We lease cleaning machines to contractors who look after clinics, offices and shopping centres, and they can't find night staff. I want a floor cleaning robot that drives itself and does the whole job in one pass: sweep, vacuum, mop and disinfect. Think dust, grit and crumbs on hard, level indoor floors, with ramps up to 5 degrees. We'd build about 300 a year.

It has to work in aisles 1 m wide and turn round in them. Keep it within 760 mm long, 560 mm wide and 660 mm high, and under 65 kg empty so two people can get it into a van. It should carry 15 kg of water, mop a lane at least 340 mm wide at 0.5 m/s, and clean for 8 hours on a charge with an average draw of no more than 120 W. Use the lithium pack we already stock: 38.4 V, 25 Ah, 260 x 160 x 140 mm, 9 kg. It should dock and charge by itself. Nobody should have to refill the water more than once a shift, and a cleaner must be able to do the daily jobs (water, dirt, mop) without tools.

People will be around, so it has to see what's in front of it, stop if it touches someone, stay off stairs and have a proper stop button. Nothing in the disinfecting may harm a person who opens or tips the machine. On money: aim for 4,000 euros to build, and no more than 80,000 euros of tooling for the whole machine. How you make it and who you buy from is up to you.

## Design

**What the brief comes down to**

1. **Loads.** I take 55 kg empty, so 70 kg with water. A 5° ramp pulls with 70 × 9.81 × sin 5° = 60 N.
2. **Energy.** The pack holds 38.4 × 25 = 960 Wh. Nine tenths of it over 8 h allows 108 W, which is tighter than the 120 W limit.
3. **Money.** At 300 a year, 80,000 euros of tooling rules out large injection moulds. Sheet, bar and formed plastic have to carry most of the machine.

**Turning in a 1 m aisle**

4. **Two driven wheels near the middle, five casters.** The farthest corner, at the hood's rear, swings 439 mm from the axle's middle, so the robot turns within 878 mm. An axle over the rear casters, 340 mm further back, would swing the nose at 645 mm and need 1,290 mm.
5. **Hub motors.** Each wheel needs 60 × 0.07 / 2 = 2.1 N·m on the ramp, and a 140 mm hub motor gives 5 N·m rated. A gearmotor and belt would add parts and take floor width from the cleaning gear. Spring-applied brakes of 4 N·m hold 2 × 4 / 0.07 = 114 N without power.
6. **Sprung arms.** Rigid wheels beside five casters would lose the floor. Each wheel swings on a milled 6061 arm, about 11 mm down and 10 mm up. The spring gives 4.1 N/mm × 26 mm = 107 N, which the levers (141 and 95 mm) turn into 158 N at the wheel. With the arms level and the wheels' own weight left out, climbing then needs a friction of 60 / 316 = 0.19, before the mop's drag.

**Making 15 litres last**

7. **A sponge roller with a wringer.** Flat pads carry their dirt along until someone changes them. A roller can be wetted, wrung and reused all night. It is 386 mm long and turns at 60 rpm, a rim speed of 0.16 m/s at 0.5 m/s travel, so it wipes as well as rolls.
8. **Water goes round.** Rinsing takes 100 ml/min, which would empty 15 l in 2.5 h. I return the wrung water through a settling tank and a filter. If the floor keeps 30 ml/min, the tank lasts over 7 h. A full-size dirty tank stacked on the clean one would add about 217 mm and break the height limit.
9. **The motor stays on the frame.** The cassette slides out to the left after two thumb screws. A sprung coupling finds the roller's cross pin within a quarter turn, and no wiring leaves with the wet parts.

**Dry dirt first, light last**

10. **Side brushes feed a short roller.** At the floor the brushes reach 203 mm from the centre line, past the sponge's 193 mm, and throw litter inward to a 200 mm roller. A 3:1 belt gives it 1,000 rpm and 0.24 N·m. Litter leaves through a slot 196 × 7 mm. At 7 m/s that is 9.6 l/s, drawn into a lift-out cup with a filter.
11. **UVC rather than a chemical.** A second fluid would need its own tank and handling. A 16 W tube sits in a reflector ahead of the sponge and lights both floor and sponge. Hood, tilt and cassette switches in series cut it off.

**Seeing and touching**

12. **Lidar in a waist slot.** On the roof it would look over low obstacles. In the slot it sees about 278°, and two range sensors cover the tail. A depth camera looks ahead and five sensors watch for drops.
13. **The front shell is the bumper.** It slides 4 mm on four bushes and trips optical switches after 2 mm. The robot creeps at 0.1 m/s near anything it sees, and in reverse.

**Frame, covers and the tooling budget**

14. **Steel frame.** A 4 mm S235 base plate carries 3 mm side frames and a shelf. An aluminium plate would save at most about 6 kg, which the mass limit doesn't need and the cost aim doesn't favour.
15. **Formed covers.** An injection mould for the hood alone could use up most of the tooling money. Hood, front shell and skirts are thermoformed ABS with 3 mm walls.

**How the pieces are made**

- Thermoformed ABS: draft, rounded edges, trimmed rims. Fixing blocks are cemented inside, so no screws show.
- Upper body and deck: laser-cut ABS, bent hot where needed. The body is cemented together, and the deck is screwed on.
- Frame and brackets: laser-cut, bent and powder-coated steel, with clinch nuts where the sheet is too thin to tap.
- Sweeper housing and mop trough: bent 304, because they meet water and grit.
- Cheeks and nozzle: milled from ABS sheet, without a mould.
- Tanks: rotomoulded HDPE, 4 mm walls, generous corners.
- Dust cup, its lid and the side brushes: injection moulded. These are small tools for shapes that sheet can't give.
- Pins, stubs and bushes: turned. Mop rails: extruded. Seals: cut from closed-cell foam.
- Bought: motors, pumps, blower, lamp, battery, sensors, gas struts, casters and 608 bearings.

**Leads and hoses**

- Current for wheels and cleaning passes a 20 A fuse, the main switch and a contactor. The stop button drops the contactor, which cuts all cleaning loads and wheel power, and the brakes fall in.
- Leads over the wheels are tied under the shelf's edges, three mounts a side. The hood's lead unplugs at the deck.
- Tanks and cassette dock on self-closing valves, so no hose is handled in daily use.

**Assembly and service**

1. Fit sweeper, brushes, lamp, mop rails and mop drive to the base plate, then casters and wheels.
2. Strap in the battery; add pumps and bumper carrier.
3. Build side frames, tray and shelf as a cage with their electrics, and lower it on.
4. Add hatch, hinges, struts, upper body, deck, front shell and skirts.
5. Put in tanks and dust box, screw on the hood, slide in the cassette.

Each day the hood is lifted by hand, with two struts taking part of its weight, and the tanks and dust cup lift out. A side brush takes one screw, the sweeping roller two thumb screws from below. The battery is reached under the water tank's hatch.

**Check against the brief**

- Size 684 × 500 × 600 mm: met, with 76 mm of length and 60 mm of width left for contact strips and soft facing. Mass about 55 kg empty, against 65 kg: met.
- Turning in 1 m: met, 878 mm, or about 926 mm with contact strips 30 mm thick.
- Water 15 kg: met; the tank holds about 15.7 l.
- Mopped lane: 386 mm of sponge against 340 mm, but the drip holes span only 272 mm. Whether the ends get wet is to be tested; if not, the drip bar must be longer.
- 0.5 m/s and 5°: met on motor torque, but missed downhill at 0.3 m/s, which needs stronger brakes or the buyer's leave; grip on wet ramps and clearance at their crests to be tested.
- 120 W and 8 h: the estimated mean is 108 W, which gives 8 h with nothing spare, and less as the pack ages. The draw must come down, blower first, or the buyer be asked for a charge within the shift. To be tested.
- One refill a shift: met if the floor keeps 30 ml/min. To be tested.
- Stocked pack: met, it passes the shelf's 280 × 178 mm opening. Self-docking: contacts and receiver are fitted, the dock is still to be designed; to be tested.
- Daily jobs without tools: met.
- Seeing ahead and stop button: met in the layout. Stairs: missed in turns on the spot, where a rear caster's wheel reaches an edge over 30 mm before its drop sensor. Those sensors must move outside the casters, then be tested.
- Stopping on touch: missed. The front shell sets off the brakes, but runs out of travel before they have stopped the robot. Only the front shell feels contact; elsewhere the robot relies on its sensors and on reversing slowly. The side and rear skirts must get contact strips that stop it too; they take some of the free width and turning room, and the dock must reach past the rear one. Their thickness has to be worked out from the brakes' delay and the speed of a turn, then their leads and inputs, and a place at the tail that leaves range sensors and charge contacts free.
- Safe disinfecting: interlocks fitted, but missed for tipping. The tilt switch opens only beyond 10°, when a sideways lift has raised the reflector's end some 60 mm. A switch at each wheel arm's lower stop must cut the lamp too; stray light to be measured.
- Disinfection: missed on paper, the real dose to be tested. Direct light falls on about 120 mm of floor, from the reflector's front to the sponge, so at 0.5 m/s a spot gets only about 0.24 s of it. Some 4 W leave the tube as UVC, so the floor gets at most 4 / (0.32 × 0.5) = 25 J/m². That is about one tenfold cut in common bacteria, and disinfecting takes several. The reflector, 323 mm wide, must also grow to light the whole lane. Would the buyer accept a slower pass for it, or more tubes and a shorter run?
- Build cost and tooling: not costed; quotes for parts and tools must settle both. Formed covers, the steel frame and milled small parts serve them.

Weak spots I accept, all but the mop water's, the bumper's and the brakes':

- The cassette runs 5 mm off the floor, so door sills are out.
- A strip of 57 mm beside a wall stays unmopped, and the contact strips on the side skirts will widen it.
- The dust cup holds about 0.7 l below its filter, and litter over 7 mm won't pass the slot.
- The mop reuses settled water, and its 20 µm filter lets bacteria through. The buyer must be asked whether clinics allow that; if not, the water needs disinfecting too.
- The bumper is a switch, not a cushion. With a full tank the spring brakes alone need 3 mm from 0.1 m/s, and 2 mm of travel are left. The shell must get a soft facing, firm enough to trip the switch first, that then yields by the rest; its thickness has to be tested, downhill and with the brakes' delay.
- From 0.5 m/s those brakes stop the robot in 77 mm on the level but 162 mm down a 5° ramp, too far near stairs. The computer has an inertial sensor and holds the robot to 0.3 m/s on every downward slope, which gives 0.3² × 70 / (2 × 54) = 58 mm before any delay, if the tyres find a friction of 114 / 316 = 0.36, to be tested against the 123 mm from the front drop sensor back to the caster's wheel.

**Not yet fit to run among people**

The model that follows has no contact strips, no soft facing and no stronger light yet. The first two, the lamp's extra switches, the rear drop sensors' move and the stopping test at stairs hold up its release. Until the light and the mop water are settled, it can't be leased as a disinfecting machine.

design.py (build123d, millimetres) builds the pieces and their assembly, and ends with product, the parts list, where each made piece names the folder of its shop programs. Its other words: bodies: what moves as one, the first standing still; joins: how the copies of a body hold; joints: a tree, each at 0 in the pose drawn; stops: copies that meet at the end of a range; loops: pins that close a linkage; couples: gears, screws, belts and cables; rolls: how it runs on the floor; springs: their two ends; cables: drawn only; order: each copy with the way it comes from, and how far; show: about six seconds of the product at work; along: threaded on before the wire is fixed; carries: the load of its use; yearly: how many are made in a year; spec: the ratings, loads, sizes and flows of such a product; drives: what moves each axis; tools: tool points with their payload. Part 1 of 4:

FILE: design.py
"""Snail Sweeper an autonomous floor cleaner: it sweeps, vacuums, mops and disinfects in one pass.

The nose points to -y, the drive axle lies over y = 0, and +x is the robot's own left.
Covers and frame sheets take the floor under the middle of the axle as their origin.
"""

import functools
import math

from build123d import *


UP, DOWN, FORE, AFT, LEFT, RIGHT = (0, 0, 1), (0, 0, -1), (0, -1, 0), (0, 1, 0), (1, 0, 0), (-1, 0, 0)
SIDES = (1, -1)
CUT, KEEP = Mode.SUBTRACT, Mode.INTERSECT

# Covers. A plan is (half width, nose y, nose corner radius, tail y, tail corner radius).
WALL = 3
GLUE = 0.1
RUBBER_FIT = 0.975  # the bore of a soft piece, over what it grips
NOSE_R = 520
LAND = 4  # a flat between the nose's bow and each corner, for the bending form
FORM_DRAFT = 1.1  # on the ends and lips of the formed lower covers
FORM_SLOPE = math.tan(math.radians(FORM_DRAFT))
SHELL_PLAN = (250, -298, 55, 372, 40)
BROW_PLAN, CHIN_PLAN = (249.2, *SHELL_PLAN[1:]), (246.5, -302, *SHELL_PLAN[2:])
BAND_PLAN = (240, -280, 45, 362, 30)
SKIRT_FOOT, SKIRT_TOP, SKIRT_LOW, SKIRT_EDGE, SKIRT_LIP = 55, 247, 167, 8, 9
SKIRT_SWEEP = [(-82, SKIRT_TOP, 80), (16, SKIRT_LOW, 80)]
SEAM_Y, SEAM_GAP, REAR_SEAM_Y = -165, 5, 322
CHIN_STEP = [(128, 0), (135, 0.18), (142, 0.55), (148, 1)]  # height, and how far the chin has blended into the shell
SHELL_RIM, SHELL_TOP = 22, 246  # it passes 2 under the slot's floor
SHELL_FOOT, STRIP_TOP, STRIP_END, STRIP_CORNER = 59, 95, -193, 14
PANEL_FOOT, BAND_TOP, PANEL_TOP = 158, 361, 441
PANEL_SWEEP = [(-118, BAND_TOP, 70), (-22, PANEL_TOP, 70)]
PANE_HALF, PANE_Y = 46, -278
SLOT_TOP, SLOT_END, PILLAR_HALF, PILLAR_Y = 299, 50, 41, -165
WALL_TAB = (110, 30)  # x and length of the tabs that set the slot's wall in its floor and roof
LIGHT_LINE, LIGHT_W, LIGHT_T = [(-39, 356), (46, 433), (287, 433)], 5, 2
LED_AT = (280, 433)
DECK_Z, DECK_WAIST, DECK_BAY_Y = 356, 183, 94
BLOCK = (24, 16, 20)  # fixing blocks, cemented in a fixture that holds them by their holes: along the wall, off the wall, high
INSERT = (5, 8)  # brass, M4

# Hood. A tier is (plan at the foot, plan at the head, foot z, slope of its front, crest y, top z, crest radius, edge radius).
HOOD_HEAD, HOOD_BLEND = 610, 10
COLLAR = ((250.5, -290.5, 58, 396.5, 40), (244, -284, 56, 352.5, 32), 325, 48, -108, 582, 40, 22)
CROWN = ((239, -253, 55, 384, 30), (233, -247, 53, 340, 26), 335, 46, -118, 600, 14, 8)
HOOD_RIM, HOOD_RIM_REAR = 345, 438
HOOD_SWEEP = [(-72, HOOD_RIM, 70), (32, HOOD_RIM_REAR, 70)]
DISPLAY_V, BEZEL, BEZEL_OPENING = -106, (194, 109, 2), (161, 96)
PANEL_7IN, DISPLAY_WINDOW = (170, 101, 6), (172, 103)
SPEAKER_X, SPEAKER_V, GRILLE_PITCH, GRILLE_HOLE = 135, -111, 4.2, 2
GRILLE_ROWS = (6, 8, 10, 10, 10, 10, 10, 10, 8, 6)
SPEAKER_D, SPEAKER_RING = 53, (46, 2)
EYE_Z, EYE_D = 441, 16
LINING_T, LINING_LOW, LINING_HIGH, LINING_TOP = 2, 372, 447, 545
LINING_SWEEP = [(-125, LINING_LOW, 60), (-30, LINING_HIGH, 60)]
LINING_TUB, LINING_TAPER = (203, -136, 343), 12
LINING_EDGE = (242, -160, 370)
HINGE, HOOD_OPEN = (348, 416), 98
STRUT_FOOT, STRUT_HEAD = (-17, 162), (185, 428)  # 334 apart when shut and 575 when open
STRUT_D, STRUT_ROD, STRUT_TUBE, STRUT_EYE = 18, 8, 312, 8
STRUT_WELL = (195, 22, 128)  # in the shelf: from x outward, front, rear
NUT_STRIP, NUT_STRIP_AT, NUT_STRIP_HOLES = (16, 96, 4), (220, 257), (-40, 0, 40)

# Frame
PLATE_Z, PLATE_T = 60, 4
PLATE_TOP = PLATE_Z + PLATE_T
PLATE_PLAN = (238, -291, 50, 366, 36)
PLATE_HALF = 246
EDGE_BREAK = 0.3  # on the open cut edges of base plate and lamp reflector; it is cut but not drawn
HEAVY, LIGHT = 3, 2  # sheet thicknesses; each bends on its own thickness as radius
FRAME_X, FLANGE, FLANGE_HOLE = 190, 26, 17
FRAME_FRONT, FRAME_REAR, POST_Y = -195, 356, 268
FRAME_FEET, FRAME_TOPS = [(-160, -116), (82, 316)], [(FRAME_FRONT, 20), (135, 262)]
ARCH_R, ARCH_Z = 77, 75
SHELF_Z, SHELF_HALF = 245, 236
SHELF_TOP = SHELF_Z + HEAVY
SLOT_FLOOR = SHELF_TOP + WALL
HATCH, HATCH_T, HATCH_WELL = (170, 24, 283), 5, 28  # under the water tank: half width, front, rear
GASKET_T, GASKET_SET = 2, 1.5  # free, and as the hatch squeezes it
KERB, KERB_TAIL, KERB_SECTION = (173, 22, 285), (97, 349), (6, 10)  # its inside: round the hatch, and round the recovery tank
SPILL_AT = (18, 325)
SERVICE_WAYS = [(140, 32, 210), (100, 190, 276)]  # in the shelf, over the battery and over the pumps
TRAY_Y, TRAY_Z = (-234, -130), 140
TIE_Z = (375, 405)
BUSH_D, BUSH_COLLAR, BUSH_RUN, BUSH_LONG = 8, 6, 0.3, 15
RAIL_X = FRAME_X + BUSH_COLLAR
STRUT_X = FRAME_X + BUSH_LONG + (STRUT_EYE + BUSH_RUN) / 2
WASHER = (5.3, 15, 1.2)  # ISO 7093 M5
THRUST, GUIDE_RUN = (8.1, 18, 1), 0.6  # polymer thrust washers, and the room left between two of them for a coated 3 mm sheet
CABLE_HOLES = [(70, -72), (140, 305)]
HOOD_CABLE_AT = (-CABLE_HOLES[1][0], CABLE_HOLES[1][1])
SIDE_HOLE, LAMP_LEAD_AT, SWITCH_LEAD_AT = (275, 98), (146, 88), (-222, 300)
LARGE_GROMMET, SMALL_GROMMET = (20, 25, HEAVY), (7, 12, PLATE_T)  # bore, hole, sheet
MOUNT_X, MOUNT_Y = 229, (-60, 10, 140)  # tie mounts under the shelf's edges keep the leads off wheels and struts
MOUNT_PAD, MOUNT_LOOP, MOUNT_DROP = (13, 3), (11, 13, 2.5), 9  # the pad: square, thick; the tie's loop: inside, outside, wide; its middle under the shelf

# Wheels
WHEEL_D, WHEEL_W, RIM_D = 140, 45, 116
WHEEL_X, AXLE_D, AXLE_FLAT = 200, 16, 6
AXLE_Z = WHEEL_D / 2
ARM_X, ARM_W, ARM_PIVOT = 160.5, 25, (-95, 14)  # the pivot is measured from the axle
ARM_TAIL, POST_AT, CLAMP_GAP, CAP_T, CAP_SCREW = (16, 26), 46, 0.3, 6, 17
TAIL_HOLE = 12
PIVOT_D, PIVOT_SEAT, FORK_GAP, FORK_L = 10, 11.97, 27.4, 30
BUFFER_D, BUFFER_T, BUMP_GAP, POST_THREAD = 18, 4, 15, 14
WHEEL_SPRING = dict(wire=2.2, outer=20, active_coils=10, free_length=86, fitted_length=60)
CASTER_D, CASTER_W, CASTER_TRAIL, CASTER_PLATE, CASTER_HOLES, CASTER_Z = 40, 18, 17, 42, 32, PLATE_Z - 2
CASTERS = [(0, -168), (205, 120), (-205, 120), (200, 340), (-200, 340)]

# Bumper
BUMPER_TRAVEL, CARRIER_REAR, CARRIER_ARM, CARRIER_TAIL = 4, -236, (195, 229), -83
CARRIER_Z = PLATE_TOP + BUSH_COLLAR
# The guides stand as far apart as the shell is high, so that a push at its top does not lock them; their play lets it swing when one corner is struck.
GUIDES, GUIDE_PLAY = [(128, -260), (214, -93)], (1, 2.5)
BUMPER_SPRING = dict(wire=0.8, outer=11, active_coils=8, free_length=37, fitted_length=28)
SPRING_X, SPRING_Y, SPRING_Z, FLAG_X = 60, -228, 87, 100
SPRING_BACK = SPRING_Y + BUMPER_SPRING["fitted_length"]
SWITCH_Y, PEG_D = -224, 7.1
DROP_SENSORS = [(0, -274), (215, -135), (-215, -135), (150, 352), (-150, 352)]

# Side brushes
BRUSH_X, BRUSH_Y, BRUSH_ARMS, BRUSH_TOP, BRUSH_BOW, BRUSH_T, BRUSH_ARM_W = 141, -205, 6, 35, 80, 3.5, 7.5
BRUSH_NECK, BRUSH_NECK_TOP, BRUSH_SHAFT_END, BRUSH_SEAT = 13, 57, 43, 40
GEARMOTOR_CIRCLE = 31  # 37 mm gearmotor, M3
PAN_Z = PLATE_Z - BLOCK[2] - WALL
PAN_OUTLINE = [(0, -254, 1200), (179, -240, 16), (179, -158, 16), (44, -158, 12), (44, -212, 30), (-44, -212, 30), (-44, -158, 12), (-179, -158, 16), (-179, -240, 16)]
PAN_BLOCKS = [(22, -226), (100, -180)]

TUBE_D, TUBE_WALL, STUB_PLUG, STUB_STEP = 16, 1.5, 15, 2
TUBE_SEAT, TUBE_FLOAT, TUBE_NOTCH, DRIVE_PIN_AT = 13.5, 0.6, (3.4, 6), 3.5  # the reamed ends slip over the stubs, and a pin drives in the notch
PIN = (3, 14)  # ISO 8750
BEARING, BEARING_SEAT = (8, 22, 7), 21.92  # 608-2RS, shut in between the seat's floor and the stub's shoulder
SWEEP_AT, SWEEP_D, SWEEP_HALF = (-62, 27), 54, 100  # the bristles are 58 across, and are drawn as the floor bends them
SWEEP_Y, SWEEP_CHEEK, SHEET_SS = (-126, -30), 12, 1.5
SWEEP_LOW, SWEEP_LUG, BELT_SLOT = 8, (18, 16), 5
SWEEP_MOUTH, SHROUD_CORNER, RAMP_TOP = 34, 19, 16.5  # the housing's front edge; its rear corners are cut at 45 degrees, close to the bristles
RUBBER_T, LIP_L, FLAP_Z, SIDE_SKIRT_Z = 2, 19, (3, 46), (1, 15)
NOZZLE_Y, NOZZLE_T, NOZZLE_SLOT = (-123, -80), 10, (98, 7)  # the slot: half width, height
SWEEP_MOTOR_AT, SWEEP_MOTOR_X, SWEEP_MOTOR_HOLES = (-8, 92), 112, 29
PULLEY_X, BELT_X, BELT_W, PULLEY_SMALL, PULLEY_LARGE = 116, 124, 6, 10.2, 30.6  # GT2, 16 and 48 teeth
MOP_AT, MOP_D, MOP_HALF, MOP_CHEEK, MOP_END_CHEEK = (212, 25), 50, 193, 10, 12  # dry; wet, the sponge swells to 54 and presses on the floor
WRINGER_AT = (241, 38.5)  # 3 deep in the wet sponge
CASSETTE_Y, CASSETTE_Z, CASSETTE_HEEL = (160, 298), (5, 54), (262, 25)
TRAY_LINE, TRAY_GROOVE = [(240, 18), (244, 9), (261, 9), (286, 24), (286, 49)], (2, 3)
TROUGH_LIP, TROUGH_SEAL = (7, 10, 1), (3, 5)  # the lip: glued, free, thick; the seal: thick, and the depth of its groove
GRIP_GROOVES, GRIP_GROOVE, GRIP_Y, GRIP_L = (17, 32), (3, 1.5), 225, 84
TIE_RODS, TIE_ROD_D, DRAIN_AT = [(174, 24), (275, 41)], 10, (253, 16)
MOP_RAIL, RAIL_TONGUE, RAIL_SCREWS, RAIL_PLAY, THUMB_Z = (11, 21), (6, 4, 44), (-140, 0, 140), 0.4, 47
RAIL_LEAD, RAIL_TIP = (30, 2), (6, 0.6)  # the taper's length and how far it cuts into the rail; where the tongue's wedge ends, and how thick
RAIL_GROOVE, FLARE, FLARE_ANGLE = (8.5, 4.6), 3, 30
RAIL_Y = (CASSETTE_Y[0] - RAIL_PLAY - MOP_RAIL[0] / 2, CASSETTE_Y[1] + RAIL_PLAY + MOP_RAIL[0] / 2)
CHEEK_X = MOP_HALF + STUB_STEP
RAIL_MIDDLE, RAIL_HALF = -MOP_CHEEK / 2, CHEEK_X + MOP_CHEEK / 2
MOP_MOTOR_X, MOP_MOTOR_HOLES, MOP_SHAFT, DOG_X = 222, 28, (8, 3, 10.5), 204.5  # the shaft: across, to its flat, long
COUPLING_L, COUPLING_WEB, COUPLING_FLANGE, COUPLING_TRAVEL = 14, 5, 8.5, 4.5
COUPLING_SPRING = dict(wire=1, outer=18, active_coils=3, free_length=20, fitted_length=13)
COUPLING_WASHER = (4.3, 9, 0.8)  # ISO 7089 M4
MOP_BRACKET_Y, MOP_GUARD, CASSETTE_SWITCH_AT = (176, 290), (161, 27, 52), (274, 26)  # the guard: its point, how far it runs out and back, its top
DRAIN_X = -MOP_MOTOR_X - 9
DRIP_Y, DRIP_Z, DRIP_X, DRIP_D = 191, 54, 152, 8
LAMP_Y, LAMP_Z, LAMP_L, LAMP_PINS = 122, 42, 288.3, (2.37, 4.75, 7.1)  # T5 tube with G5 caps, IEC 60061; the pins: across, apart, long
HOLDER_X, HOLDER_T, LAMP_PLAY = 151, 12, 1.1
REFLECTOR_X, REFLECTOR_Y, REFLECTOR_Z = 161.5, (101, 146), (18, 46, 26)  # the lower edges of its front, rear and ends
CURTAIN = (84, 158.5, 4, 38)
LAMP_GROMMET, LAMP_WAY = (6, 9, 1), (LAMP_Y, LAMP_Z + 6)  # for the leads, in the reflector's ends

# Dust box and tanks
CUP_Y, CUP_D, CUP_TOP, CUP_WALL, CUP_FLANGE, CUP_DRAFT = -31, 98, 468, 2, 2.5, 1
RISER_Y, RISER_D, LID_TOP, LID_SKIRT = -102, 38, 490, 8
LID_TAB = [(430, 14, 1.4, 3.2), (CUP_TOP - LID_SKIRT, 16, 0.7, 4), (CUP_TOP, 15.6, 0.7, 3.7)]  # a finger tab on each side: z, wide, and from and to off the flange
SEAL_T, STANDPIPE_D, STANDPIPE_TOP, DUCT_D, PORT_D = 4, 36, 400, 36, 40
SPIGOT_L, SPIGOT_GRIP, LID_SEAL = 7, 1.5, (1.4, 6)  # the lid's seal: proud of the flange, thick
CUP_ROOT = CUP_WALL / 2  # the radius where standpipe and flange meet the cup's walls
GATE_FLAT = 0.6  # on the flange, so that the gate's vestige clears the lid
CUP_FOOT, HATCH_Z = SHELF_TOP + SEAL_T, SHELF_TOP + GASKET_SET
TANK_FOOT, TANK_PAD = HATCH_Z + HATCH_T, 5
BLOWER_LUGS = [(56 * math.cos(math.radians(a)), CUP_Y + 56 * math.sin(math.radians(a))) for a in (35, 145, 215, 325)]
TANK_WALL = 4
# corners: the radii in front and behind, which let each tank into the deck one way round only; play: in the deck, each side
TANK = dict(half=168, y=(28, 272), foot=TANK_FOOT, top=472, corners=(60, 22), edge=20, play=4)
TANK_NECK = (135, 98, 492)  # y, diameter, top
TANK_GRIP, TANK_GRIP_Z, TANK_GRIP_R = (100, 36, 28), 410, 6  # a pocket for the fingers in each side: long, high, deep
RECOVERY = dict(half=95, y=(286, 346), foot=SHELF_TOP + TANK_PAD, top=415, corners=(28, 12), edge=10, play=2)
RECOVERY_MOUTH, RECOVERY_LID, RECOVERY_PLUG_T = (150, 32), (184, 48), 6
TANK_PORTS, RECOVERY_PORTS, RECOVERY_FEET = [(-130, 238), (130, 238)], [(-40, 316), (40, 316)], [(-72, 316), (72, 316)]
TANK_GROMMET, VALVE_NOSE, VALVE_STEM, DRAIN_NOSE = (12, 18, TANK_WALL), 7, (10, 7, 14), 8  # the stem: across, from, to
INLET_PIPE = (12, 140)  # it ends above the highest level, so that nothing runs back
LEVEL_AT, LEVEL_SENSOR = (133, 276), (22, 4)  # the water tank's sensor faces its rear wall at this x and z, above the outlet
LEVEL_TAB, LEVEL_NOTCH, TAB_RELIEF = (26, 290), 5, 3  # the hatch's tab for it: wide, top; the notch for its lead

LIDAR_Y, LIDAR_D, LIDAR_BASE, LIDAR_HOLES = -228, 43, (62, 30), 46
LIDAR_Z = SLOT_FLOOR + 2 - LIDAR_BASE[1]
CAMERA_Y, CAMERA_Z, CAMERA_HOLES = -248, 320, 45
BATTERY, BATTERY_Y, STRAP_X, STRAP_W = (260, 160, 140), 122, 70, 30
PAD_T, PAD_SET = 6, 4  # free, and as the straps squeeze it
BOARD, BOARD_AT, BOARD_HOLES, STANDOFF_L = (160, 90, 2), (85, -183), (150, 80), 8
BOARD_Z = TRAY_Z + STANDOFF_L
OUTPUTS = ["side brushes", "roller", "mop", "blower", "feed pump", "recovery pump", "lamp", "lights"]
INPUTS = ["drop right", "bumper right", "drop front", "bumper left", "drop left", "levels", "bus", "hood"]
SOCKETS = {"supply": (-64, 37), **{name: (-46 + 15.5 * k, 37) for k, name in enumerate(OUTPUTS)}, **{name: (-58 + 16.5 * k, -38) for k, name in enumerate(INPUTS)}}
STOP_AT, MAIN_SWITCH_AT, PANEL_HOLE = (165, 300), (-165, 300), 22.3  # 22 mm panel devices
CONTACT_X, CONTACT_Z, CONTACT_H, CONTACT_HOLE, CONTACT_THREAD = 45, 110, 7, 8.2, 6
SENSOR_HOLE = 12.3  # for M12 barrels
REAR_SENSORS = [(175, 95), (-175, 95), (0, CONTACT_Z)]  # two range sensors and the dock's receiver, as (x, z)
HOOD_SWITCH_AT, CATCH_AT, STRIKER = (-208, -178), (175, -212), (25, 1.5)
BOND_AT = (146, 232)
# Cased units: (length, width, height) of the case, and the plane that its foot stands on. Two ears, one at each end, take M4 screws.
EAR, EAR_T = 7, 3
FRAME_IN = FRAME_X - HEAVY
UNITS = {
    "Wheel driver": ((136, 97, 31), Plane((FRAME_IN, 170, 165), AFT, RIGHT)),
    "Contactor": ((44, 40, 36), Plane((FRAME_IN, 305, 195), AFT, RIGHT)),
    "Fuse holder": ((44, 40, 24), Plane((FRAME_IN, 305, 125), AFT, RIGHT)),
    "Motor converter": ((74, 74, 32), Plane((-FRAME_IN, 140, 185), AFT, LEFT)),
    "Logic converter": ((60, 56, 24), Plane((-FRAME_IN, 260, 185), AFT, LEFT)),
    "Ballast": ((120, 30, 24), Plane((-FRAME_IN, 180, 115), AFT, LEFT)),
    "Computer": ((120, 90, 38), Plane((-100, -183, TRAY_Z + LIGHT), LEFT, UP)),
    "Feed pump": ((84, 36, 40), Plane((-75, 262, PLATE_TOP), LEFT, UP)),
    "Recovery pump": ((84, 36, 40), Plane((75, 262, PLATE_TOP), LEFT, UP)),
    "Charge diode": ((50, 30, 20), Plane((80, 328, PLATE_TOP), LEFT, UP)),
    "Tilt switch": ((30, 22, 16), Plane((-80, 328, PLATE_TOP), LEFT, UP)),
}


# Places that follow from the sizes

def both(points):
    """The points, then their mirror images on the robot's right."""
    return [(side * p[0], *p[1:]) for side in SIDES for p in points]


def square(x, y, dx, dy=None):
    return [(x + i * dx / 2, y + j * (dy or dx) / 2) for i in SIDES for j in SIDES]


def at_z(points, z):
    return [(p[0], p[1], z) for p in points]


def at_x(points, x):
    return [(x, p[0], p[1]) for p in points]


def facing(point, way):
    """A place at the point, with its z axis along way."""
    return Plane(point, z_dir=way).location


def tier_plan(tier, z):
    foot, head, z0 = tier[:3]
    return tuple(a + (b - a) * (z - z0) / (HOOD_HEAD - z0) for a, b in zip(foot, head))


def lean(tier):
    return math.degrees(math.atan2(tier[0][0] - tier[1][0], HOOD_HEAD - tier[2]))


def on_side(half, y, z, flare=0):
    """Blocks on both side walls. A block's back lies at its origin, and its +y points away from the wall."""
    return [Pos(side * half, y, z) * Rot(0, 0, side * (90 - flare)) for side in SIDES]


def on_tail(x, y, z):
    return [Pos(side * x, y, z) * Rot(0, 0, 180) for side in SIDES]


def on_bow(nose, angle, z):
    radius = math.sqrt((NOSE_R - WALL) ** 2 - (BLOCK[0] / 2) ** 2) - GLUE
    return [Pos(0, nose + NOSE_R, z) * Rot(0, 0, side * angle) * Pos(0, -radius, 0) for side in SIDES]


def block_axes(places, z):
    return [(*tuple((place * Pos(0, BLOCK[1] / 2, 0)).position)[:2], z) for place in places]


def slot_line(x, behind=0):
    """The y of the lidar slot's slanted wall at x, or of a line so far behind its face."""
    slope = (SLOT_END - WALL - PILLAR_Y) / (BAND_PLAN[0] - WALL - PILLAR_HALF)
    return PILLAR_Y + slope * (x - PILLAR_HALF) + behind * math.hypot(1, slope)


def ears(name):
    (length, _, _), plane = UNITS[name]
    return [tuple(plane.from_local_coords((side * (length / 2 + EAR), 0, EAR_T))) for side in SIDES]


FACE = Plane((0, CROWN[4], CROWN[5]), LEFT, (0, -math.sin(math.radians(CROWN[3])), math.cos(math.radians(CROWN[3]))))
EYE = Plane((0, tier_plan(CROWN, EYE_Z)[1], EYE_Z), LEFT, (0, -math.cos(math.radians(lean(CROWN))), math.sin(math.radians(lean(CROWN)))))
GRILLE = [(side * SPEAKER_X + (k - (count - 1) / 2) * GRILLE_PITCH, SPEAKER_V + (row - (len(GRILLE_ROWS) - 1) / 2) * GRILLE_PITCH) for side in SIDES for row, count in enumerate(GRILLE_ROWS) for k in range(count)]
HOOD_PLATE_TOP, LINING_FLANGE = LINING_LOW + WALL, LINING_HIGH + LINING_T
PLATE_BOSSES = on_side(tier_plan(COLLAR, HOOD_PLATE_TOP)[0] - WALL - GLUE, -176, HOOD_PLATE_TOP) + on_bow(tier_plan(COLLAR, HOOD_PLATE_TOP)[1], 19, HOOD_PLATE_TOP)
LINING_BOSSES = [place for y in (30, 170, 320) for place in on_side(tier_plan(COLLAR, LINING_FLANGE)[0] - WALL - GLUE, y, LINING_FLANGE)]
SHELL_BLOCKS = on_side(CHIN_PLAN[0] - WALL - GLUE + 20 * FORM_SLOPE, -187, CARRIER_Z + HEAVY, FORM_DRAFT) + on_bow(CHIN_PLAN[1], 12, CARRIER_Z + HEAVY)
SKIRT_BLOCKS = [place for y in (-105, 110, 275) for place in on_side(SHELL_PLAN[0] - WALL - GLUE, y, PLATE_TOP)]
TAIL_BLOCKS = on_tail(120, SHELL_PLAN[3] - WALL - GLUE, PLATE_TOP)
DECK_BLOCKS = on_bow(BAND_PLAN[1], 19, DECK_Z - BLOCK[2]) + [place for y in (-150, 80) for place in on_side(BAND_PLAN[0] - WALL, y, DECK_Z - BLOCK[2])] + on_tail(140, BAND_PLAN[3] - WALL, DECK_Z - BLOCK[2])
FOOT_BLOCKS = on_side(BAND_PLAN[0] - WALL, 172, SHELF_TOP) + on_tail(122, BAND_PLAN[3] - WALL, SHELF_TOP)
CARRIER_BLOCKS = [Pos(x, y - BLOCK[1] / 2, PAN_Z + WALL) for x, y in both(PAN_BLOCKS)]
COVER_BLOCKS = SHELL_BLOCKS + SKIRT_BLOCKS + TAIL_BLOCKS + DECK_BLOCKS + CARRIER_BLOCKS
SHELF_WAYS, PLATE_WAYS = both(CABLE_HOLES)[1:], [(DRAIN_X, DRAIN_AT[0]), *both([LAMP_LEAD_AT]), SWITCH_LEAD_AT]
SWEEP_SCREWS = [(SWEEP_HALF + STUB_STEP + SWEEP_CHEEK / 2, y, PLATE_Z - SWEEP_LUG[1]) for y in (SWEEP_Y[0] - 10, SWEEP_Y[1] + 10)]
NOZZLE_Z = PLATE_Z - SHEET_SS - NOZZLE_T
LEVEL_SEAT = (LEVEL_AT[0], HATCH[2] - HATCH_T, LEVEL_AT[1])
SHAFT_END = MOP_SHAFT[2] - MOP_MOTOR_X
HOLDER_BACK = (LAMP_L + LAMP_PLAY) / 2 + HOLDER_T
PIVOT_Y, PIVOT_Z = ARM_PIVOT[0], AXLE_Z + ARM_PIVOT[1]
STRUT_L = math.dist(STRUT_FOOT, STRUT_HEAD)
STRUT_WAY = (0, (STRUT_HEAD[0] - STRUT_FOOT[0]) / STRUT_L, (STRUT_HEAD[1] - STRUT_FOOT[1]) / STRUT_L)
# Washers on the bushes of bumper guides, hinges and strut eyes: where each lies, and the way it faces
WASHERS = {
    "guides": [(p, UP) for p in at_z(both(GUIDES), CARRIER_Z + HEAVY + THRUST[2] + GUIDE_RUN)],
    "hinges": [((side * (RAIL_X + HEAVY + THRUST[2] + GUIDE_RUN), *HINGE), (side, 0, 0)) for side in SIDES],
    "strut heads": [((side * (STRUT_X + (STRUT_EYE + BUSH_RUN) / 2), *STRUT_HEAD), (side, 0, 0)) for side in SIDES],
    "strut feet": [((side * (STRUT_X + (STRUT_EYE + BUSH_RUN) / 2), *STRUT_FOOT), (side, 0, 0)) for side in SIDES],
    "contacts": [((side * CONTACT_X, SHELL_PLAN[3] - WALL, CONTACT_Z), FORE) for side in SIDES],
}


def heads(way, points):
    return [(p, way) for p in points]


def paired(way, points):
    """Screws on the left, and their mirror images."""
    return [((side * p[0], p[1], p[2]), (side * way[0], way[1], way[2])) for side in SIDES for p in points]


def on_washers(name):
    return [(tuple(Vector(p) + Vector(way) * WASHER[2]), way) for p, way in WASHERS[name]]


SUNK, SUNK_HEAD, COUNTERSINK = "M4x10", 8.96, 9.2  # ISO 10642, under the slot's floor
SUNK_Z = SHELF_TOP - (COUNTERSINK - SUNK_HEAD) / 2
# Every screwed joint: its screw, then each head's seat and the way it faces. Pieces take their holes from this list.
FIXINGS = {
    "casters": ("M4x6", heads(DOWN, [p for x, y in CASTERS for p in at_z(square(x, y, CASTER_HOLES), CASTER_Z)])),
    "pivot brackets": ("M5x10", paired(DOWN, [(ARM_X, PIVOT_Y + side * 8, PLATE_Z) for side in SIDES])),
    "axle caps": ("M6x20", paired(DOWN, [(ARM_X, side * CAP_SCREW, AXLE_Z - AXLE_FLAT - CAP_T) for side in SIDES])),
    "spring posts": ("M5x16", paired(DOWN, [(ARM_X, POST_AT, PLATE_Z)])),
    "brush motors": ("M3x8", heads(DOWN, [(side * BRUSH_X + GEARMOTOR_CIRCLE / 2 * math.cos(k * math.tau / 3), BRUSH_Y + GEARMOTOR_CIRCLE / 2 * math.sin(k * math.tau / 3), PLATE_Z) for side in SIDES for k in range(3)])),
    "brushes": ("M3x8", paired(DOWN, [(BRUSH_X, BRUSH_Y, BRUSH_SEAT)])),
    "brush carrier": ("M4x12", paired(UP, at_z(PAN_BLOCKS, PLATE_TOP))),
    "sweeper housing": ("M4x6", paired(DOWN, [(60, SWEEP_AT[0], PLATE_Z - SHEET_SS)])),
    "nozzle": ("M4x16", paired(DOWN, [(70, SWEEP_Y[0] + 14, NOZZLE_Z)])),
    "sweeper": ("M4x20", heads(DOWN, SWEEP_SCREWS)),
    "sweeper bracket": ("M4x8", heads(DOWN, [(SWEEP_MOTOR_X - 12, SWEEP_MOTOR_AT[0] + y, PLATE_Z) for y in (4, 22)])),
    "sweeper motor": ("M4x6", heads(LEFT, [(SWEEP_MOTOR_X + LIGHT, SWEEP_MOTOR_AT[0] + side * SWEEP_MOTOR_HOLES / 2, SWEEP_MOTOR_AT[1]) for side in SIDES])),
    "lamp": ("M3x12", paired(UP, [(HOLDER_X, LAMP_Y, PLATE_TOP)])),
    "mop rails": ("M4x25", heads(DOWN, [(RAIL_MIDDLE + x, y, PLATE_Z - MOP_RAIL[1]) for x in RAIL_SCREWS for y in RAIL_Y])),
    "mop motor": ("M4x8", heads(LEFT, at_x(square(*MOP_AT, MOP_MOTOR_HOLES), HEAVY - MOP_MOTOR_X))),
    "coupling": ("M4x8", heads(LEFT, [(SHAFT_END + COUPLING_WASHER[2], *MOP_AT)])),
    "mop bracket": ("M5x10", heads(UP, [(FLANGE_HOLE - MOP_MOTOR_X, y, PLATE_TOP) for y in (186, 238, 280)])),
    "inner cheek": ("M4x20", heads(RIGHT, at_x(TIE_RODS, -CHEEK_X - MOP_CHEEK))),
    "straps": ("M4x6", paired(UP, [(STRAP_X, BATTERY_Y + side * (BATTERY[1] / 2 + 14), PLATE_TOP + LIGHT) for side in SIDES])),
    "front shell": ("M4x12", heads(DOWN, block_axes(SHELL_BLOCKS, CARRIER_Z))),
    "guides": ("M5x18", on_washers("guides")),
    "bumper bracket": ("M4x6", paired(UP, [(40, SPRING_BACK + 14, PLATE_TOP + LIGHT)])),
    "bumper switches": ("M3x6", paired(UP, [(FLAG_X + side * 6, SWITCH_Y + 24, PLATE_TOP + LIGHT) for side in SIDES])),
    "frame feet": ("M5x10", paired(DOWN, [(FRAME_X - FLANGE_HOLE, y, PLATE_Z) for y in (-148, -126, 91, 180, 275)])),
    "tray": ("M4x8", paired(LEFT, [(FRAME_X, y, TRAY_Z - 12) for y in (-182, -145)])),
    "shelf": (SUNK, paired(UP, [(FRAME_X - HEAVY + FLANGE_HOLE, y, SUNK_Z) for y in (-180, -70, 8, 150, 248)])),
    "lidar bracket": (SUNK, paired(UP, [(56, LIDAR_Y + side * 18, SUNK_Z) for side in SIDES])),
    "lidar": ("M3x8", heads(DOWN, at_z(square(0, LIDAR_Y, LIDAR_HOLES), LIDAR_Z - HEAVY))),
    "blower": ("M4x12", heads(DOWN, at_z(BLOWER_LUGS, SHELF_Z - 5))),
    "board": ("M3x6", heads(UP, at_z(square(*BOARD_AT, *BOARD_HOLES), BOARD_Z + BOARD[2]))),
    "hinges": ("M5x18", on_washers("hinges")),
    "strut heads": ("M5x22", on_washers("strut heads")),
    "strut feet": ("M5x30", on_washers("strut feet")),
    "camera": ("M3x6", paired(AFT, [(CAMERA_HOLES / 2, CAMERA_Y + LIGHT, CAMERA_Z)])),
    "camera bracket": ("M4x8", paired(DOWN, [(34, CAMERA_Y + 14, SLOT_TOP)])),
    "slot floor": ("M4x8", paired(UP, [(x, slot_line(x, 14), SLOT_FLOOR) for x in (60, 155)])),
    "panel feet": ("M4x25", heads(UP, block_axes(FOOT_BLOCKS, SHELF_TOP + BLOCK[2]))),
    "deck": ("M4x12", heads(UP, block_axes(DECK_BLOCKS, DECK_Z + WALL))),
    "rear tie": ("M4x8", paired(RIGHT, [(FRAME_IN - LIGHT, 338, z) for z in (TIE_Z[0] + 8, TIE_Z[1] - 8)])),
    "skirts": ("M4x12", heads(DOWN, block_axes(SKIRT_BLOCKS + TAIL_BLOCKS, PLATE_Z))),
    "contacts": ("M4x6", on_washers("contacts")),
    "hood rails": ("M4x12", paired(DOWN, [(NUT_STRIP_AT[0], NUT_STRIP_AT[1] + y, LINING_HIGH - HEAVY) for y in NUT_STRIP_HOLES])),
    "lining": ("M4x12", heads(DOWN, block_axes(LINING_BOSSES, LINING_HIGH))),
    "hood plate": ("M4x12", heads(DOWN, block_axes(PLATE_BOSSES, LINING_LOW))),
    "hatch": ("M4x12", paired(UP, [(HATCH[0] - 8, y, TANK_FOOT) for y in (45, 150, 262)])),
    "catches": ("M4x8", paired(DOWN, [(*CATCH_AT, DECK_Z)])),
    "bond": ("M4x6", heads(UP, [(*BOND_AT, PLATE_TOP)])),
    **{name: ("M4x8", heads(tuple(plane.z_dir), ears(name))) for name, (_, plane) in UNITS.items()},
}
FRAME_UNITS = [("Wheel driver", "Contactor", "Fuse holder"), ("Motor converter", "Logic converter", "Ballast")]
PLATE_UNITS = ("Feed pump", "Recovery pump", "Charge diode", "Tilt switch")
ON_BUSH, ON_GUIDE = WASHER[2] + BUSH_RUN, WASHER[2] + GUIDE_RUN + THRUST[2]
# Sheet that is thinner than its screw has a clinch nut in its far face: how far that face lies under the screw's head.
CLINCHED = {
    **dict.fromkeys(("pivot brackets", "frame feet", "mop bracket"), PLATE_T + HEAVY),
    "sweeper bracket": PLATE_T + LIGHT,
    **dict.fromkeys(("tray", "rear tie"), HEAVY + LIGHT),
    **dict.fromkeys(("shelf", "lidar bracket"), SUNK_Z - SHELF_Z + HEAVY),
    **dict.fromkeys(FRAME_UNITS[0] + FRAME_UNITS[1], EAR_T + HEAVY),
    "Computer": EAR_T + LIGHT,
    "guides": ON_GUIDE + HEAVY + BUSH_COLLAR + PLATE_T,
    "hinges": ON_GUIDE + HEAVY + BUSH_COLLAR + HEAVY,
    "strut heads": ON_BUSH + STRUT_EYE + BUSH_LONG - BUSH_COLLAR,
    "strut feet": ON_BUSH + STRUT_EYE + BUSH_LONG + HEAVY,
    "blower": 5 + HEAVY,
    "camera bracket": WALL + LIGHT,
    "slot floor": WALL + HEAVY,
    "panel feet": BLOCK[2] + HEAVY,
    "hatch": HATCH_T + GASKET_SET + HEAVY,
}
# Screws that go into a block or boss find a brass insert there: how far it lies under the head.
INSERTED = {"front shell": HEAVY, "skirts": PLATE_T, "deck": WALL, "brush carrier": PLATE_T, "hood plate": WALL, "lining": LINING_T}
CLINCH_HOLE, CLINCH_BODY = {4: 5.4, 5: 6.4}, {4: 7.9, 5: 8.7}
CLEARANCE = {3: 3.4, 4: 4.5, 5: 5.5, 6: 6.6}
BUTTON_HEAD = {3: (5.7, 1.65, 2), 4: (7.6, 2.2, 2.5), 5: (9.5, 2.75, 3), 6: (10.5, 3.3, 4)}  # ISO 7380: head across, high, key


# Sketches

def outline(points):
    """A face through corners (x, y), or (x, y, radius) where a corner is round."""
    with BuildSketch() as sketch:
        Polygon(*[p[:2] for p in points], align=None)
        for x, y, radius in [p for p in points if len(p) > 2 and p[2] > 0]:
            fillet(sketch.vertices().sort_by_distance((x, y, 0))[0], radius)
    face = sketch.face()
    return face if face.normal_at().Z > 0 else -face


def oblong(x0, x1, y0, y1, radius=0):
    return outline([(x0, y0, radius), (x1, y0, radius), (x1, y1, radius), (x0, y1, radius)])


def shifted(points, by, closed=True):
    """The corners moved to the left of their line, with their radii following."""
    out, count = [], len(points)
    for k, p in enumerate(points):
        before = Vector(p[:2]) - Vector(points[k - 1][:2]) if closed or k else None
        after = Vector(points[(k + 1) % count][:2]) - Vector(p[:2]) if closed or k < count - 1 else None
        a, b = (after if before is None else before).normalized(), (before if after is None else after).normalized()
        q = Vector(p[:2]) + Vector(0, 0, 1).cross(a + b) * (by / (1 + a.dot(b)))
        out.append((q.X, q.Y, p[2] - math.copysign(1, a.cross(b).Z) * by if len(p) > 2 and p[2] else 0))
    return out


def ribbon(points, t, radius=None):
    """The section of a bent sheet, from its middle line and its inside radius."""
    line = [points[0], *((*p, (radius or t) + t / 2) for p in points[1:-1]), points[-1]]
    return outline(shifted(line, t / 2, False) + shifted(line, -t / 2, False)[::-1])


def plan(sizes, inset=0, land=LAND, flare=0):
    """The body's outline from above: a bowed nose, straight sides that may flare toward the square tail, four round corners."""
    half, nose, corner, tail, tail_corner = (v + way * inset for v, way in zip(sizes, (-1, 1, -1, -1, -1)))
    bow = NOSE_R - inset
    turn = math.asin((half - corner) / math.hypot(bow - corner, land)) - math.atan2(land, bow - corner)
    shoulder = (bow * math.sin(turn), nose + bow * (1 - math.cos(turn)))
    knee = (shoulder[0] + land * math.cos(turn), shoulder[1] + land * math.sin(turn))
    flare = math.radians(flare)
    flank = (half - corner * (1 - math.cos(flare)), knee[1] + corner * (math.cos(turn) - math.sin(flare)))
    half = flank[0] + (tail - tail_corner - flank[1]) * math.tan(flare)
    with BuildSketch() as sketch:
        with BuildLine():
            ThreePointArc((-shoulder[0], shoulder[1]), (0, nose), shoulder)
            for side in SIDES:
                a, b, c, d, e = [(side * x, y) for x, y in (shoulder, knee, flank, (half, tail - tail_corner), (half - tail_corner, tail))]
                if land:
                    Line(a, b)
                RadiusArc(b, c, -side * corner)
                Line(c, d)
                RadiusArc(d, e, -side * tail_corner)
            Line((half - tail_corner, tail), (tail_corner - half, tail))
        make_face()
    face = sketch.face()
    return face if face.normal_at().Z > 0 else -face


def teardrop(a, ra, b, rb):
    """Two circles, at a and b, and their common tangents."""
    a, b = Vector(a), Vector(b)
    way, swing = (b - a).normalized(), math.degrees(math.acos((ra - rb) / (b - a).length))
    left, right = way.rotate(Axis.Z, swing), way.rotate(Axis.Z, -swing)
    with BuildSketch() as sketch:
        with BuildLine():
            ThreePointArc(a + left * ra, a - way * ra, a + right * ra)
            Line(a + right * ra, b + right * rb)
            ThreePointArc(b + right * rb, b + way * rb, b + left * rb)
            Line(b + left * rb, a + left * ra)
        make_face()
    return sketch.face()


def swept(sweep, low, y0=-400, y1=450):
    """What lies between an S-shaped edge, seen from the side, and the height low."""
    return [(y0, low), (y1, low), (y1, sweep[-1][1]), *sweep[::-1], (y0, sweep[0][1])]


def under_slope(y, z, slope):
    """What lies under a sloping line through (y, z), seen from the side."""
    return outline([(-400, 0), (450, 0), (450, z + (450 - y) * slope), (-400, z - (400 + y) * slope)])


# Features, added to the piece that is being built

def upward(face, z0, z1, mode=Mode.ADD):
    extrude(Plane.XY.offset(z0) * face, z1 - z0, UP, mode=mode)


def across(face, x0, x1, mode=Mode.ADD):
    """A sketch in (y, z), extruded from x0 to x1."""
    extrude(Plane.YZ.offset(x0) * face, x1 - x0, LEFT, mode=mode)


def lengthwise(face, y0, y1, mode=Mode.ADD):
    """A sketch in (x, z), extruded from y0 to y1."""
    extrude(Plane.XZ.offset(-y0) * face, y1 - y0, AFT, mode=mode)


def brick(x0, x1, y0, y1, z0, z1, mode=Mode.ADD):
    with Locations(((x0 + x1) / 2, (y0 + y1) / 2, (z0 + z1) / 2)):
        Box(abs(x1 - x0), abs(y1 - y0), abs(z1 - z0), mode=mode)


def pegs(points, way, d, length, mode=Mode.ADD):
    with Locations(*[facing(p, way) for p in points]):
        Cylinder(d / 2, length, align=(Align.CENTER, Align.CENTER, Align.MIN), mode=mode)


def holes(points, way, d, depth):
    pegs(points, way, d, depth, CUT)


def turned(profile, at=(0, 0, 0), mode=Mode.ADD):
    """A profile of (radius, z), revolved about an upright axis through at."""
    revolve(Pos(at) * (Plane.XZ * outline(profile)), Axis(at, UP), mode=mode)


def screw_size(screw):
    return tuple(int(v) for v in screw[1:].split("x"))


def screw_holes(*names, tapped=False, beyond=3):
    """Clearance holes for the screws of these joints, or the holes of their threads or clinch nuts."""
    for name in names:
        screw, seats = FIXINGS[name]
        d, length = screw_size(screw)
        hole = CLEARANCE[d] if not tapped else CLINCH_HOLE[d] if name in CLINCHED else d
        with Locations(*[facing(p, way) for p, way in seats]):
            Cylinder(hole / 2, length + beyond, align=(Align.CENTER, Align.CENTER, Align.MAX), mode=CUT)


def roof_edges(part):
    """The edges between a body's upper faces and its walls."""
    roof = [edge for face in part.faces() if face.normal_at().Z > 0.5 for edge in face.edges()]
    return [edge for edge in roof if sum(edge.is_same(other) for other in roof) == 1]


def mirrored(piece):
    with BuildPart() as part:
        mirror(piece, Plane.YZ)
    return part.part


# Hood

def hood_tier(tier, inset):
    """A drafted wall round the plan, under a roof that is flat behind its crest and slopes down in front."""
    foot, head, z0, slope, crest, top, bend, edge = tier
    y, z, drop = crest + inset * math.tan(math.radians(slope / 2)), top - inset, top - z0 + 20
    with BuildPart() as part:
        loft([Pos(0, 0, z0) * plan(foot, inset, 0), Pos(0, 0, HOOD_HEAD) * plan(head, inset, 0)], ruled=True)
        across(outline([(y - drop / math.tan(math.radians(slope)), z - drop), (y, z, bend - inset), (500, z), (500, z - drop)]), -300, 300, KEEP)
        fillet(roof_edges(part.part), edge - inset)
    return part.part


@functools.cache
def hood_body(inset=0):
    with BuildPart() as part:
        add(hood_tier(COLLAR, inset))
        add(hood_tier(CROWN, inset))
        fillet([edge for edge in part.edges(Select.NEW) if edge.center().Z > HOOD_RIM_REAR - 20], HOOD_BLEND + inset)
    return part.part


def make_hood():
    with BuildPart() as part:
        add(hood_body())
        across(outline(swept(HOOD_SWEEP, 300)), -300, 300, CUT)
        add(hood_body(WALL), mode=CUT)
        with BuildSketch(FACE.offset(1)):
            with Locations((0, DISPLAY_V)):
                RectangleRounded(*DISPLAY_WINDOW, 4)
            with Locations(*GRILLE):
                Circle(GRILLE_HOLE / 2)
        extrude(amount=-WALL - 2, mode=CUT)
        holes([EYE.offset(1).origin], -EYE.z_dir, SENSOR_HOLE, WALL + 2)
    return part.part


def make_bezel():
    with BuildPart() as part:
        with BuildSketch():
            RectangleRounded(*BEZEL[:2], 8)
            RectangleRounded(*BEZEL_OPENING, 1, mode=CUT)
        extrude(amount=BEZEL[2])
    return part.part


@functools.cache
def lining_body(grown=0):
    """The lining's underside, or its upper side when grown by the wall."""
    half, front, rear = LINING_TUB
    tub = lambda z, inset: Pos(0, 0, z) * oblong(inset - half, half - inset, front + inset, rear - inset, 34 - inset)
    with BuildPart() as part:
        loft([tub(LINING_LOW - 10, -grown), tub(LINING_TOP + grown, LINING_TAPER - grown)], ruled=True)
        fillet(roof_edges(part.part), 14 + grown)
        across(outline(shifted(swept(LINING_SWEEP, LINING_LOW - 20, LINING_EDGE[1] - 20, LINING_EDGE[2] + 20), -grown)), -LINING_EDGE[0] - 20, LINING_EDGE[0] + 20)
    return part.part


def lining_edge():
    half, front, rear = LINING_EDGE
    return outline([(-half, front), (half, front), (half, rear, 36), (-half, rear, 36)])


def make_hood_lining():
    with BuildPart() as part:
        add(lining_body(LINING_T))
        upward(lining_edge(), LINING_LOW - 5, LINING_TOP + 10, KEEP)
        add(lining_body(), mode=CUT)
        screw_holes("lining", "hood rails", beyond=-6)
        holes([(*HOOD_CABLE_AT, LINING_TOP + LINING_T)], DOWN, SENSOR_HOLE, LINING_T)
    return part.part


def make_hood_plate():
    """Closes the hood's nose from below, and opens the way to display and speakers."""
    with BuildPart() as part:
        upward(plan(tier_plan(COLLAR, HOOD_PLATE_TOP), WALL + 1, 0), LINING_LOW, HOOD_PLATE_TOP)
        brick(-300, 300, LINING_EDGE[1] - 1, 450, 300, 400, CUT)
        screw_holes("hood plate")
    return part.part


def fixing_block(hole, back_lean=0):
    length, depth, height = BLOCK
    with BuildPart() as part:
        across(outline([(0, 0), (depth, 0), (depth, height), (height * math.tan(math.radians(back_lean)), height)]), -length / 2, length / 2)
        holes([(0, depth / 2, 0)], UP, hole, height)
    return part.part


def make_hood_boss():
    return fixing_block(INSERT[0], lean(COLLAR))


def make_cover_block():
    return fixing_block(INSERT[0])


def make_foot_block():
    return fixing_block(CLEARANCE[4])


def ring(bore, outer, height):
    with BuildPart() as part:
        with BuildSketch():
            Circle(outer / 2)
            Circle(bore / 2, mode=CUT)
        extrude(amount=height)
    return part.part


def make_speaker_ring():
    return ring(SPEAKER_RING[0], SPEAKER_D, SPEAKER_RING[1])


def make_left_hood_rail():
    """Carries the lining and the strut's head; its goose neck swings over the rear panel."""
    (hy, hz), (sy, sz), bend = HINGE, STRUT_HEAD, LINING_HIGH - 2 * HEAVY
    start, end = sy + 20, hy - 38
    with BuildPart() as part:
        across(outline([(sy - 11, sz - 11, 8), (start + 30, sz - 11, 20), (end, hz - 9, 20), (hy + 9, hz - 9, 7), (hy + 9, hz + 9, 7), (hy - 6, hz + 9, 6), (end + 4, hz + 3, 3), (end + 4, bend - 2, 1),
                        (end, bend - 2), (end, bend), (start, bend), (start, bend - 2), (sy - 11, bend - 2, 8)]), RAIL_X, RAIL_X + HEAVY)
        lengthwise(ribbon([(RAIL_X + HEAVY / 2, bend - 1), (RAIL_X + HEAVY / 2, LINING_HIGH - HEAVY / 2), (232, LINING_HIGH - HEAVY / 2)], HEAVY), start, end)
        holes([(RAIL_X, hy, hz)], LEFT, BUSH_D + 0.1, HEAVY)
        screw_holes("hood rails")
        screw_holes("strut heads", tapped=True)
    return part.part


def make_right_hood_rail():
    return mirrored(make_left_hood_rail())


def make_nut_strip():
    """Lies on the lining's flange. Its screws come from below, so that the hood lifts off its rails whole."""
    width, length, t = NUT_STRIP
    with BuildPart() as part:
        upward(oblong(-width / 2, width / 2, -length / 2, length / 2, 3), 0, t)
        holes([(0, y, 0) for y in NUT_STRIP_HOLES], UP, 4, t)
    return part.part

# Lower covers

@functools.cache
def shell_body(inset=0):
    """The lower front: a chin that stands proud of the shell, and a round top edge."""
    section = lambda share: plan([a + (b - a) * share for a, b in zip(CHIN_PLAN, BROW_PLAN)], inset, flare=FORM_DRAFT)
    with BuildPart() as part:
        upward(section(1), CHIN_STEP[-1][0], SKIRT_TOP + 20)
        across(under_slope(SEAM_Y, SHELL_TOP - inset, FORM_SLOPE), -300, 300, KEEP)
        fillet(roof_edges(part.part), SKIRT_EDGE - inset)
        loft([Pos(0, 0, z) * section(share) for z, share in CHIN_STEP])
        upward(section(0), SKIRT_FOOT - 10, CHIN_STEP[0][0])
    return part.part


def make_front_shell():
    with BuildPart() as part:
        add(shell_body())
        brick(-300, 300, -400, SEAM_Y - SEAM_GAP, SHELL_FOOT, 300, KEEP)
        add(shell_body(WALL), mode=CUT)
        upward(plan(SHELL_PLAN, SHELL_RIM), SHELL_TOP - 10, SHELL_TOP + 2, CUT)
    return part.part


def make_bumper_strip():
    with BuildPart() as part:
        upward(plan(CHIN_PLAN, -WALL - GLUE, flare=FORM_DRAFT), SHELL_FOOT, STRIP_TOP)
        upward(plan(CHIN_PLAN, -GLUE, flare=FORM_DRAFT), SHELL_FOOT, STRIP_TOP, CUT)
        across(outline([(-400, SHELL_FOOT - 1), (STRIP_END, SHELL_FOOT - 1), (STRIP_END, STRIP_TOP, STRIP_CORNER - 1), (-400, STRIP_TOP)]), -300, 300, KEEP)
    return part.part


@functools.cache
def skirt_body(inset=0):
    half, edge = SHELL_PLAN[0], swept(SKIRT_SWEEP, SKIRT_FOOT - 20, SEAM_Y - 20, REAR_SEAM_Y + 20)
    with BuildPart() as part:
        loft([Plane.YZ.offset(half - depth) * outline(shifted(edge, inset + 3 * FORM_SLOPE * (SKIRT_LIP - depth))) for depth in (20, inset)], ruled=True)
        fillet([edge for edge in part.faces().sort_by(Axis.X)[-1].edges() if edge.bounding_box().min.Z > SKIRT_FOOT], SKIRT_EDGE - inset)
    return part.part


def make_left_skirt():
    with BuildPart() as part:
        add(skirt_body())
        brick(SHELL_PLAN[0] - SKIRT_LIP, 300, SEAM_Y, REAR_SEAM_Y, SKIRT_FOOT, 300, KEEP)
        add(skirt_body(WALL), mode=CUT)
    return part.part


def make_right_skirt():
    return mirrored(make_left_skirt())


@functools.cache
def tail_body(inset=0):
    half, tail, corner = SHELL_PLAN[0] - inset, SHELL_PLAN[3] - inset, SHELL_PLAN[4] - inset
    left = [(half + 40 * FORM_SLOPE, REAR_SEAM_Y - 40), (half - (tail - REAR_SEAM_Y) * FORM_SLOPE, tail, corner)]
    with BuildPart() as part:
        upward(outline(both(left)[:2] + both(left)[:1:-1]), SKIRT_FOOT - 10, SKIRT_LOW + 10)
        across(under_slope(REAR_SEAM_Y, SKIRT_LOW - inset, -FORM_SLOPE), -300, 300, KEEP)
        fillet(roof_edges(part.part), SKIRT_EDGE - inset)
    return part.part


def make_rear_skirt():
    with BuildPart() as part:
        add(tail_body())
        brick(-300, 300, REAR_SEAM_Y + 1, 400, SKIRT_FOOT, 300, KEEP)
        add(tail_body(WALL), mode=CUT)
        upward(plan(SHELL_PLAN, SKIRT_LIP), SKIRT_LOW - 10, SKIRT_LOW + 1, CUT)
        holes([p for p, _ in WASHERS["contacts"]], AFT, CONTACT_HOLE, WALL)
        holes([(x, SHELL_PLAN[3], z) for x, z in REAR_SENSORS], FORE, SENSOR_HOLE, WALL)
    return part.part


def pan_body(inset=0, top=PLATE_Z - 0.4):
    with BuildPart() as part:
        loft([Pos(0, 0, PAN_Z + inset) * outline(shifted(PAN_OUTLINE, inset + 1.2 - 0.05 * inset)), Pos(0, 0, top) * outline(shifted(PAN_OUTLINE, inset + 1.2 - 0.05 * (top - PAN_Z)))], ruled=True)
        fillet(part.faces().sort_by(Axis.Z)[0].edges(), 7 - inset)
    return part.part


def make_brush_carrier():
    with BuildPart() as part:
        add(pan_body())
        add(pan_body(WALL, PLATE_Z + 5), mode=CUT)
        holes(both([(BRUSH_X, BRUSH_Y, PAN_Z)]), UP, BRUSH_NECK + 4, WALL)
    return part.part


# The dark upper body, cemented from flat and hot-bent sheet

def make_left_side_panel():
    centre, slant = BAND_PLAN[1] + NOSE_R, math.tan(math.asin(PANE_HALF / NOSE_R))
    with BuildPart() as part:
        upward(plan(BAND_PLAN), PANEL_FOOT, PANEL_TOP)
        upward(plan(BAND_PLAN, WALL), PANEL_FOOT, PANEL_TOP, CUT)
        upward(outline([(0, centre), (600 * slant, centre - 600), (300, centre - 600), (300, REAR_SEAM_Y), (0, REAR_SEAM_Y)]), PANEL_FOOT, PANEL_TOP, KEEP)
        across(outline([(-400, SLOT_TOP), (SLOT_END, SLOT_TOP), (SLOT_END, SHELF_TOP), (SEAM_Y, SHELF_TOP), (SEAM_Y, PANEL_FOOT), (450, PANEL_FOOT), (450, PANEL_TOP), *PANEL_SWEEP[::-1], (-400, BAND_TOP)]), 0, 300, KEEP)
        holes([(BAND_PLAN[0], *LED_AT)], RIGHT, LIGHT_W - 0.2, WALL)
        across(oblong(STRUT_FOOT[0] - 10, STRUT_FOOT[0] + 10, PANEL_FOOT - 20, STRUT_FOOT[1] + 10, 9), 0, 300, CUT)  # behind the skirt, for the strut's screw
    return part.part


def make_right_side_panel():
    return mirrored(make_left_side_panel())


def make_rear_panel():
    with BuildPart() as part:
        upward(plan(BAND_PLAN), PANEL_FOOT, PANEL_TOP)
        upward(plan(BAND_PLAN, WALL), PANEL_FOOT, PANEL_TOP, CUT)
        brick(-300, 300, REAR_SEAM_Y, 400, PANEL_FOOT, PANEL_TOP, KEEP)
        holes([(x, BAND_PLAN[3], z) for x, z in (STOP_AT, MAIN_SWITCH_AT)], FORE, PANEL_HOLE, WALL)
        with BuildSketch(Plane.XZ.offset(-BAND_PLAN[3])):  # vents
            with Locations((0, 205)), GridLocations(70, 10, 4, 5):
                SlotOverall(56, 4)
        extrude(amount=WALL, mode=CUT)
    return part.part


def make_camera_window():
    with BuildPart() as part:
        lengthwise(oblong(0.3 - PANE_HALF, PANE_HALF - 0.3, SLOT_TOP, BAND_TOP), PANE_Y, PANE_Y + WALL)
    return part.part


def behind_slot(margin):
    """All that lies further back than a margin behind the slot's wall."""
    half = BAND_PLAN[0] - WALL
    corner = PILLAR_HALF + (PILLAR_Y + margin - slot_line(PILLAR_HALF, margin)) * (half - PILLAR_HALF) / (slot_line(half) - PILLAR_Y)
    left = [(corner, PILLAR_Y + margin), (half - 20, slot_line(half - 20, margin)), (half - 12, SLOT_END + 15), (half, SLOT_END + 15), (half, SLOT_END), (300, SLOT_END), (300, 450)]
    return outline(left + [(-x, y) for x, y in left[::-1]])


def wall_tabs(z0, z1, play=0, mode=Mode.ADD):
    x, length = WALL_TAB
    slant = math.degrees(math.atan(slot_line(x + 1) - slot_line(x)))
    for side in SIDES:
        tab = oblong(-length / 2 - play, length / 2 + play, -WALL / 2 - play, WALL / 2 + play)
        upward(Pos(side * x, slot_line(x, WALL / 2)) * Rot(0, 0, side * slant) * tab, z0, z1, mode)


def make_slot_floor():
    with BuildPart() as part:
        upward(plan(SHELL_PLAN, 13), SHELF_TOP, SLOT_FLOOR)
        brick(-BAND_PLAN[0], BAND_PLAN[0], SEAM_Y, SLOT_END, SHELF_TOP, SLOT_FLOOR)
        upward(behind_slot(22), SHELF_TOP, SLOT_FLOOR, CUT)
        for side in SIDES:  # the struts pass behind the wall
            inner, outer = STRUT_X - STRUT_D / 2 - 3, STRUT_X + STRUT_D / 2 + 3
            upward(outline([(side * inner, slot_line(inner, WALL + 1)), (side * outer, slot_line(outer, WALL + 1)), (side * outer, 100), (side * inner, 100)]), SHELF_TOP, SLOT_FLOOR, CUT)
        upward(Pos(0, LIDAR_Y) * oblong(*(way * (LIDAR_BASE[0] / 2 + 1.5) for way in (-1, 1, -1, 1)), 6), SHELF_TOP, SLOT_FLOOR, CUT)
        wall_tabs(SHELF_TOP, SLOT_FLOOR, GLUE, CUT)
        screw_holes("slot floor")
    return part.part


def make_slot_wall():
    half = BAND_PLAN[0] - WALL
    left = [(PILLAR_HALF, PILLAR_Y), (half, SLOT_END - WALL), (half, SLOT_END + 15)]
    with BuildPart() as part:
        upward(ribbon([p[:2] for p in shifted([(-x, y) for x, y in left[::-1]] + left, WALL / 2, False)], WALL), SLOT_FLOOR, SLOT_TOP)
        wall_tabs(SHELF_TOP + 0.5, SLOT_TOP + WALL - 0.5)
    return part.part


def make_slot_roof():
    with BuildPart() as part:
        upward(plan(BAND_PLAN, WALL + GLUE), SLOT_TOP, SLOT_TOP + WALL)
        upward(behind_slot(9), SLOT_TOP, SLOT_TOP + WALL, CUT)
        wall_tabs(SLOT_TOP, SLOT_TOP + WALL, GLUE, CUT)
        brick(-300, 300, -400, PANE_Y + WALL, SLOT_TOP, SLOT_TOP + WALL, CUT)
        screw_holes("camera bracket")
    return part.part


def make_deck():
    """Covers the works, and holds dust box and tanks in their places."""
    z0, z1 = DECK_Z, DECK_Z + WALL
    taper = (CUP_TOP - z1) * math.tan(math.radians(CUP_DRAFT))
    with BuildPart() as part:
        upward(plan(BAND_PLAN, WALL + 1), z0, z1)
        brick(-300, 300, -400, PANE_Y + WALL + 1, z0, z1, CUT)
        for side in SIDES:
            upward(oblong(side * DECK_WAIST, side * 300, DECK_BAY_Y, 450, 6), z0, z1, CUT)
        upward(teardrop((0, CUP_Y), CUP_D / 2 - taper + 1, (0, RISER_Y), RISER_D / 2 - taper + 1), z0, z1, CUT)
        for tank in (TANK, RECOVERY):
            upward(tank_plan(tank, -tank["play"]), z0, z1, CUT)
        holes(at_z([HOOD_SWITCH_AT, *both([HOOD_CABLE_AT])], z0), UP, SENSOR_HOLE, WALL)
        screw_holes("deck", "catches")
    return part.part
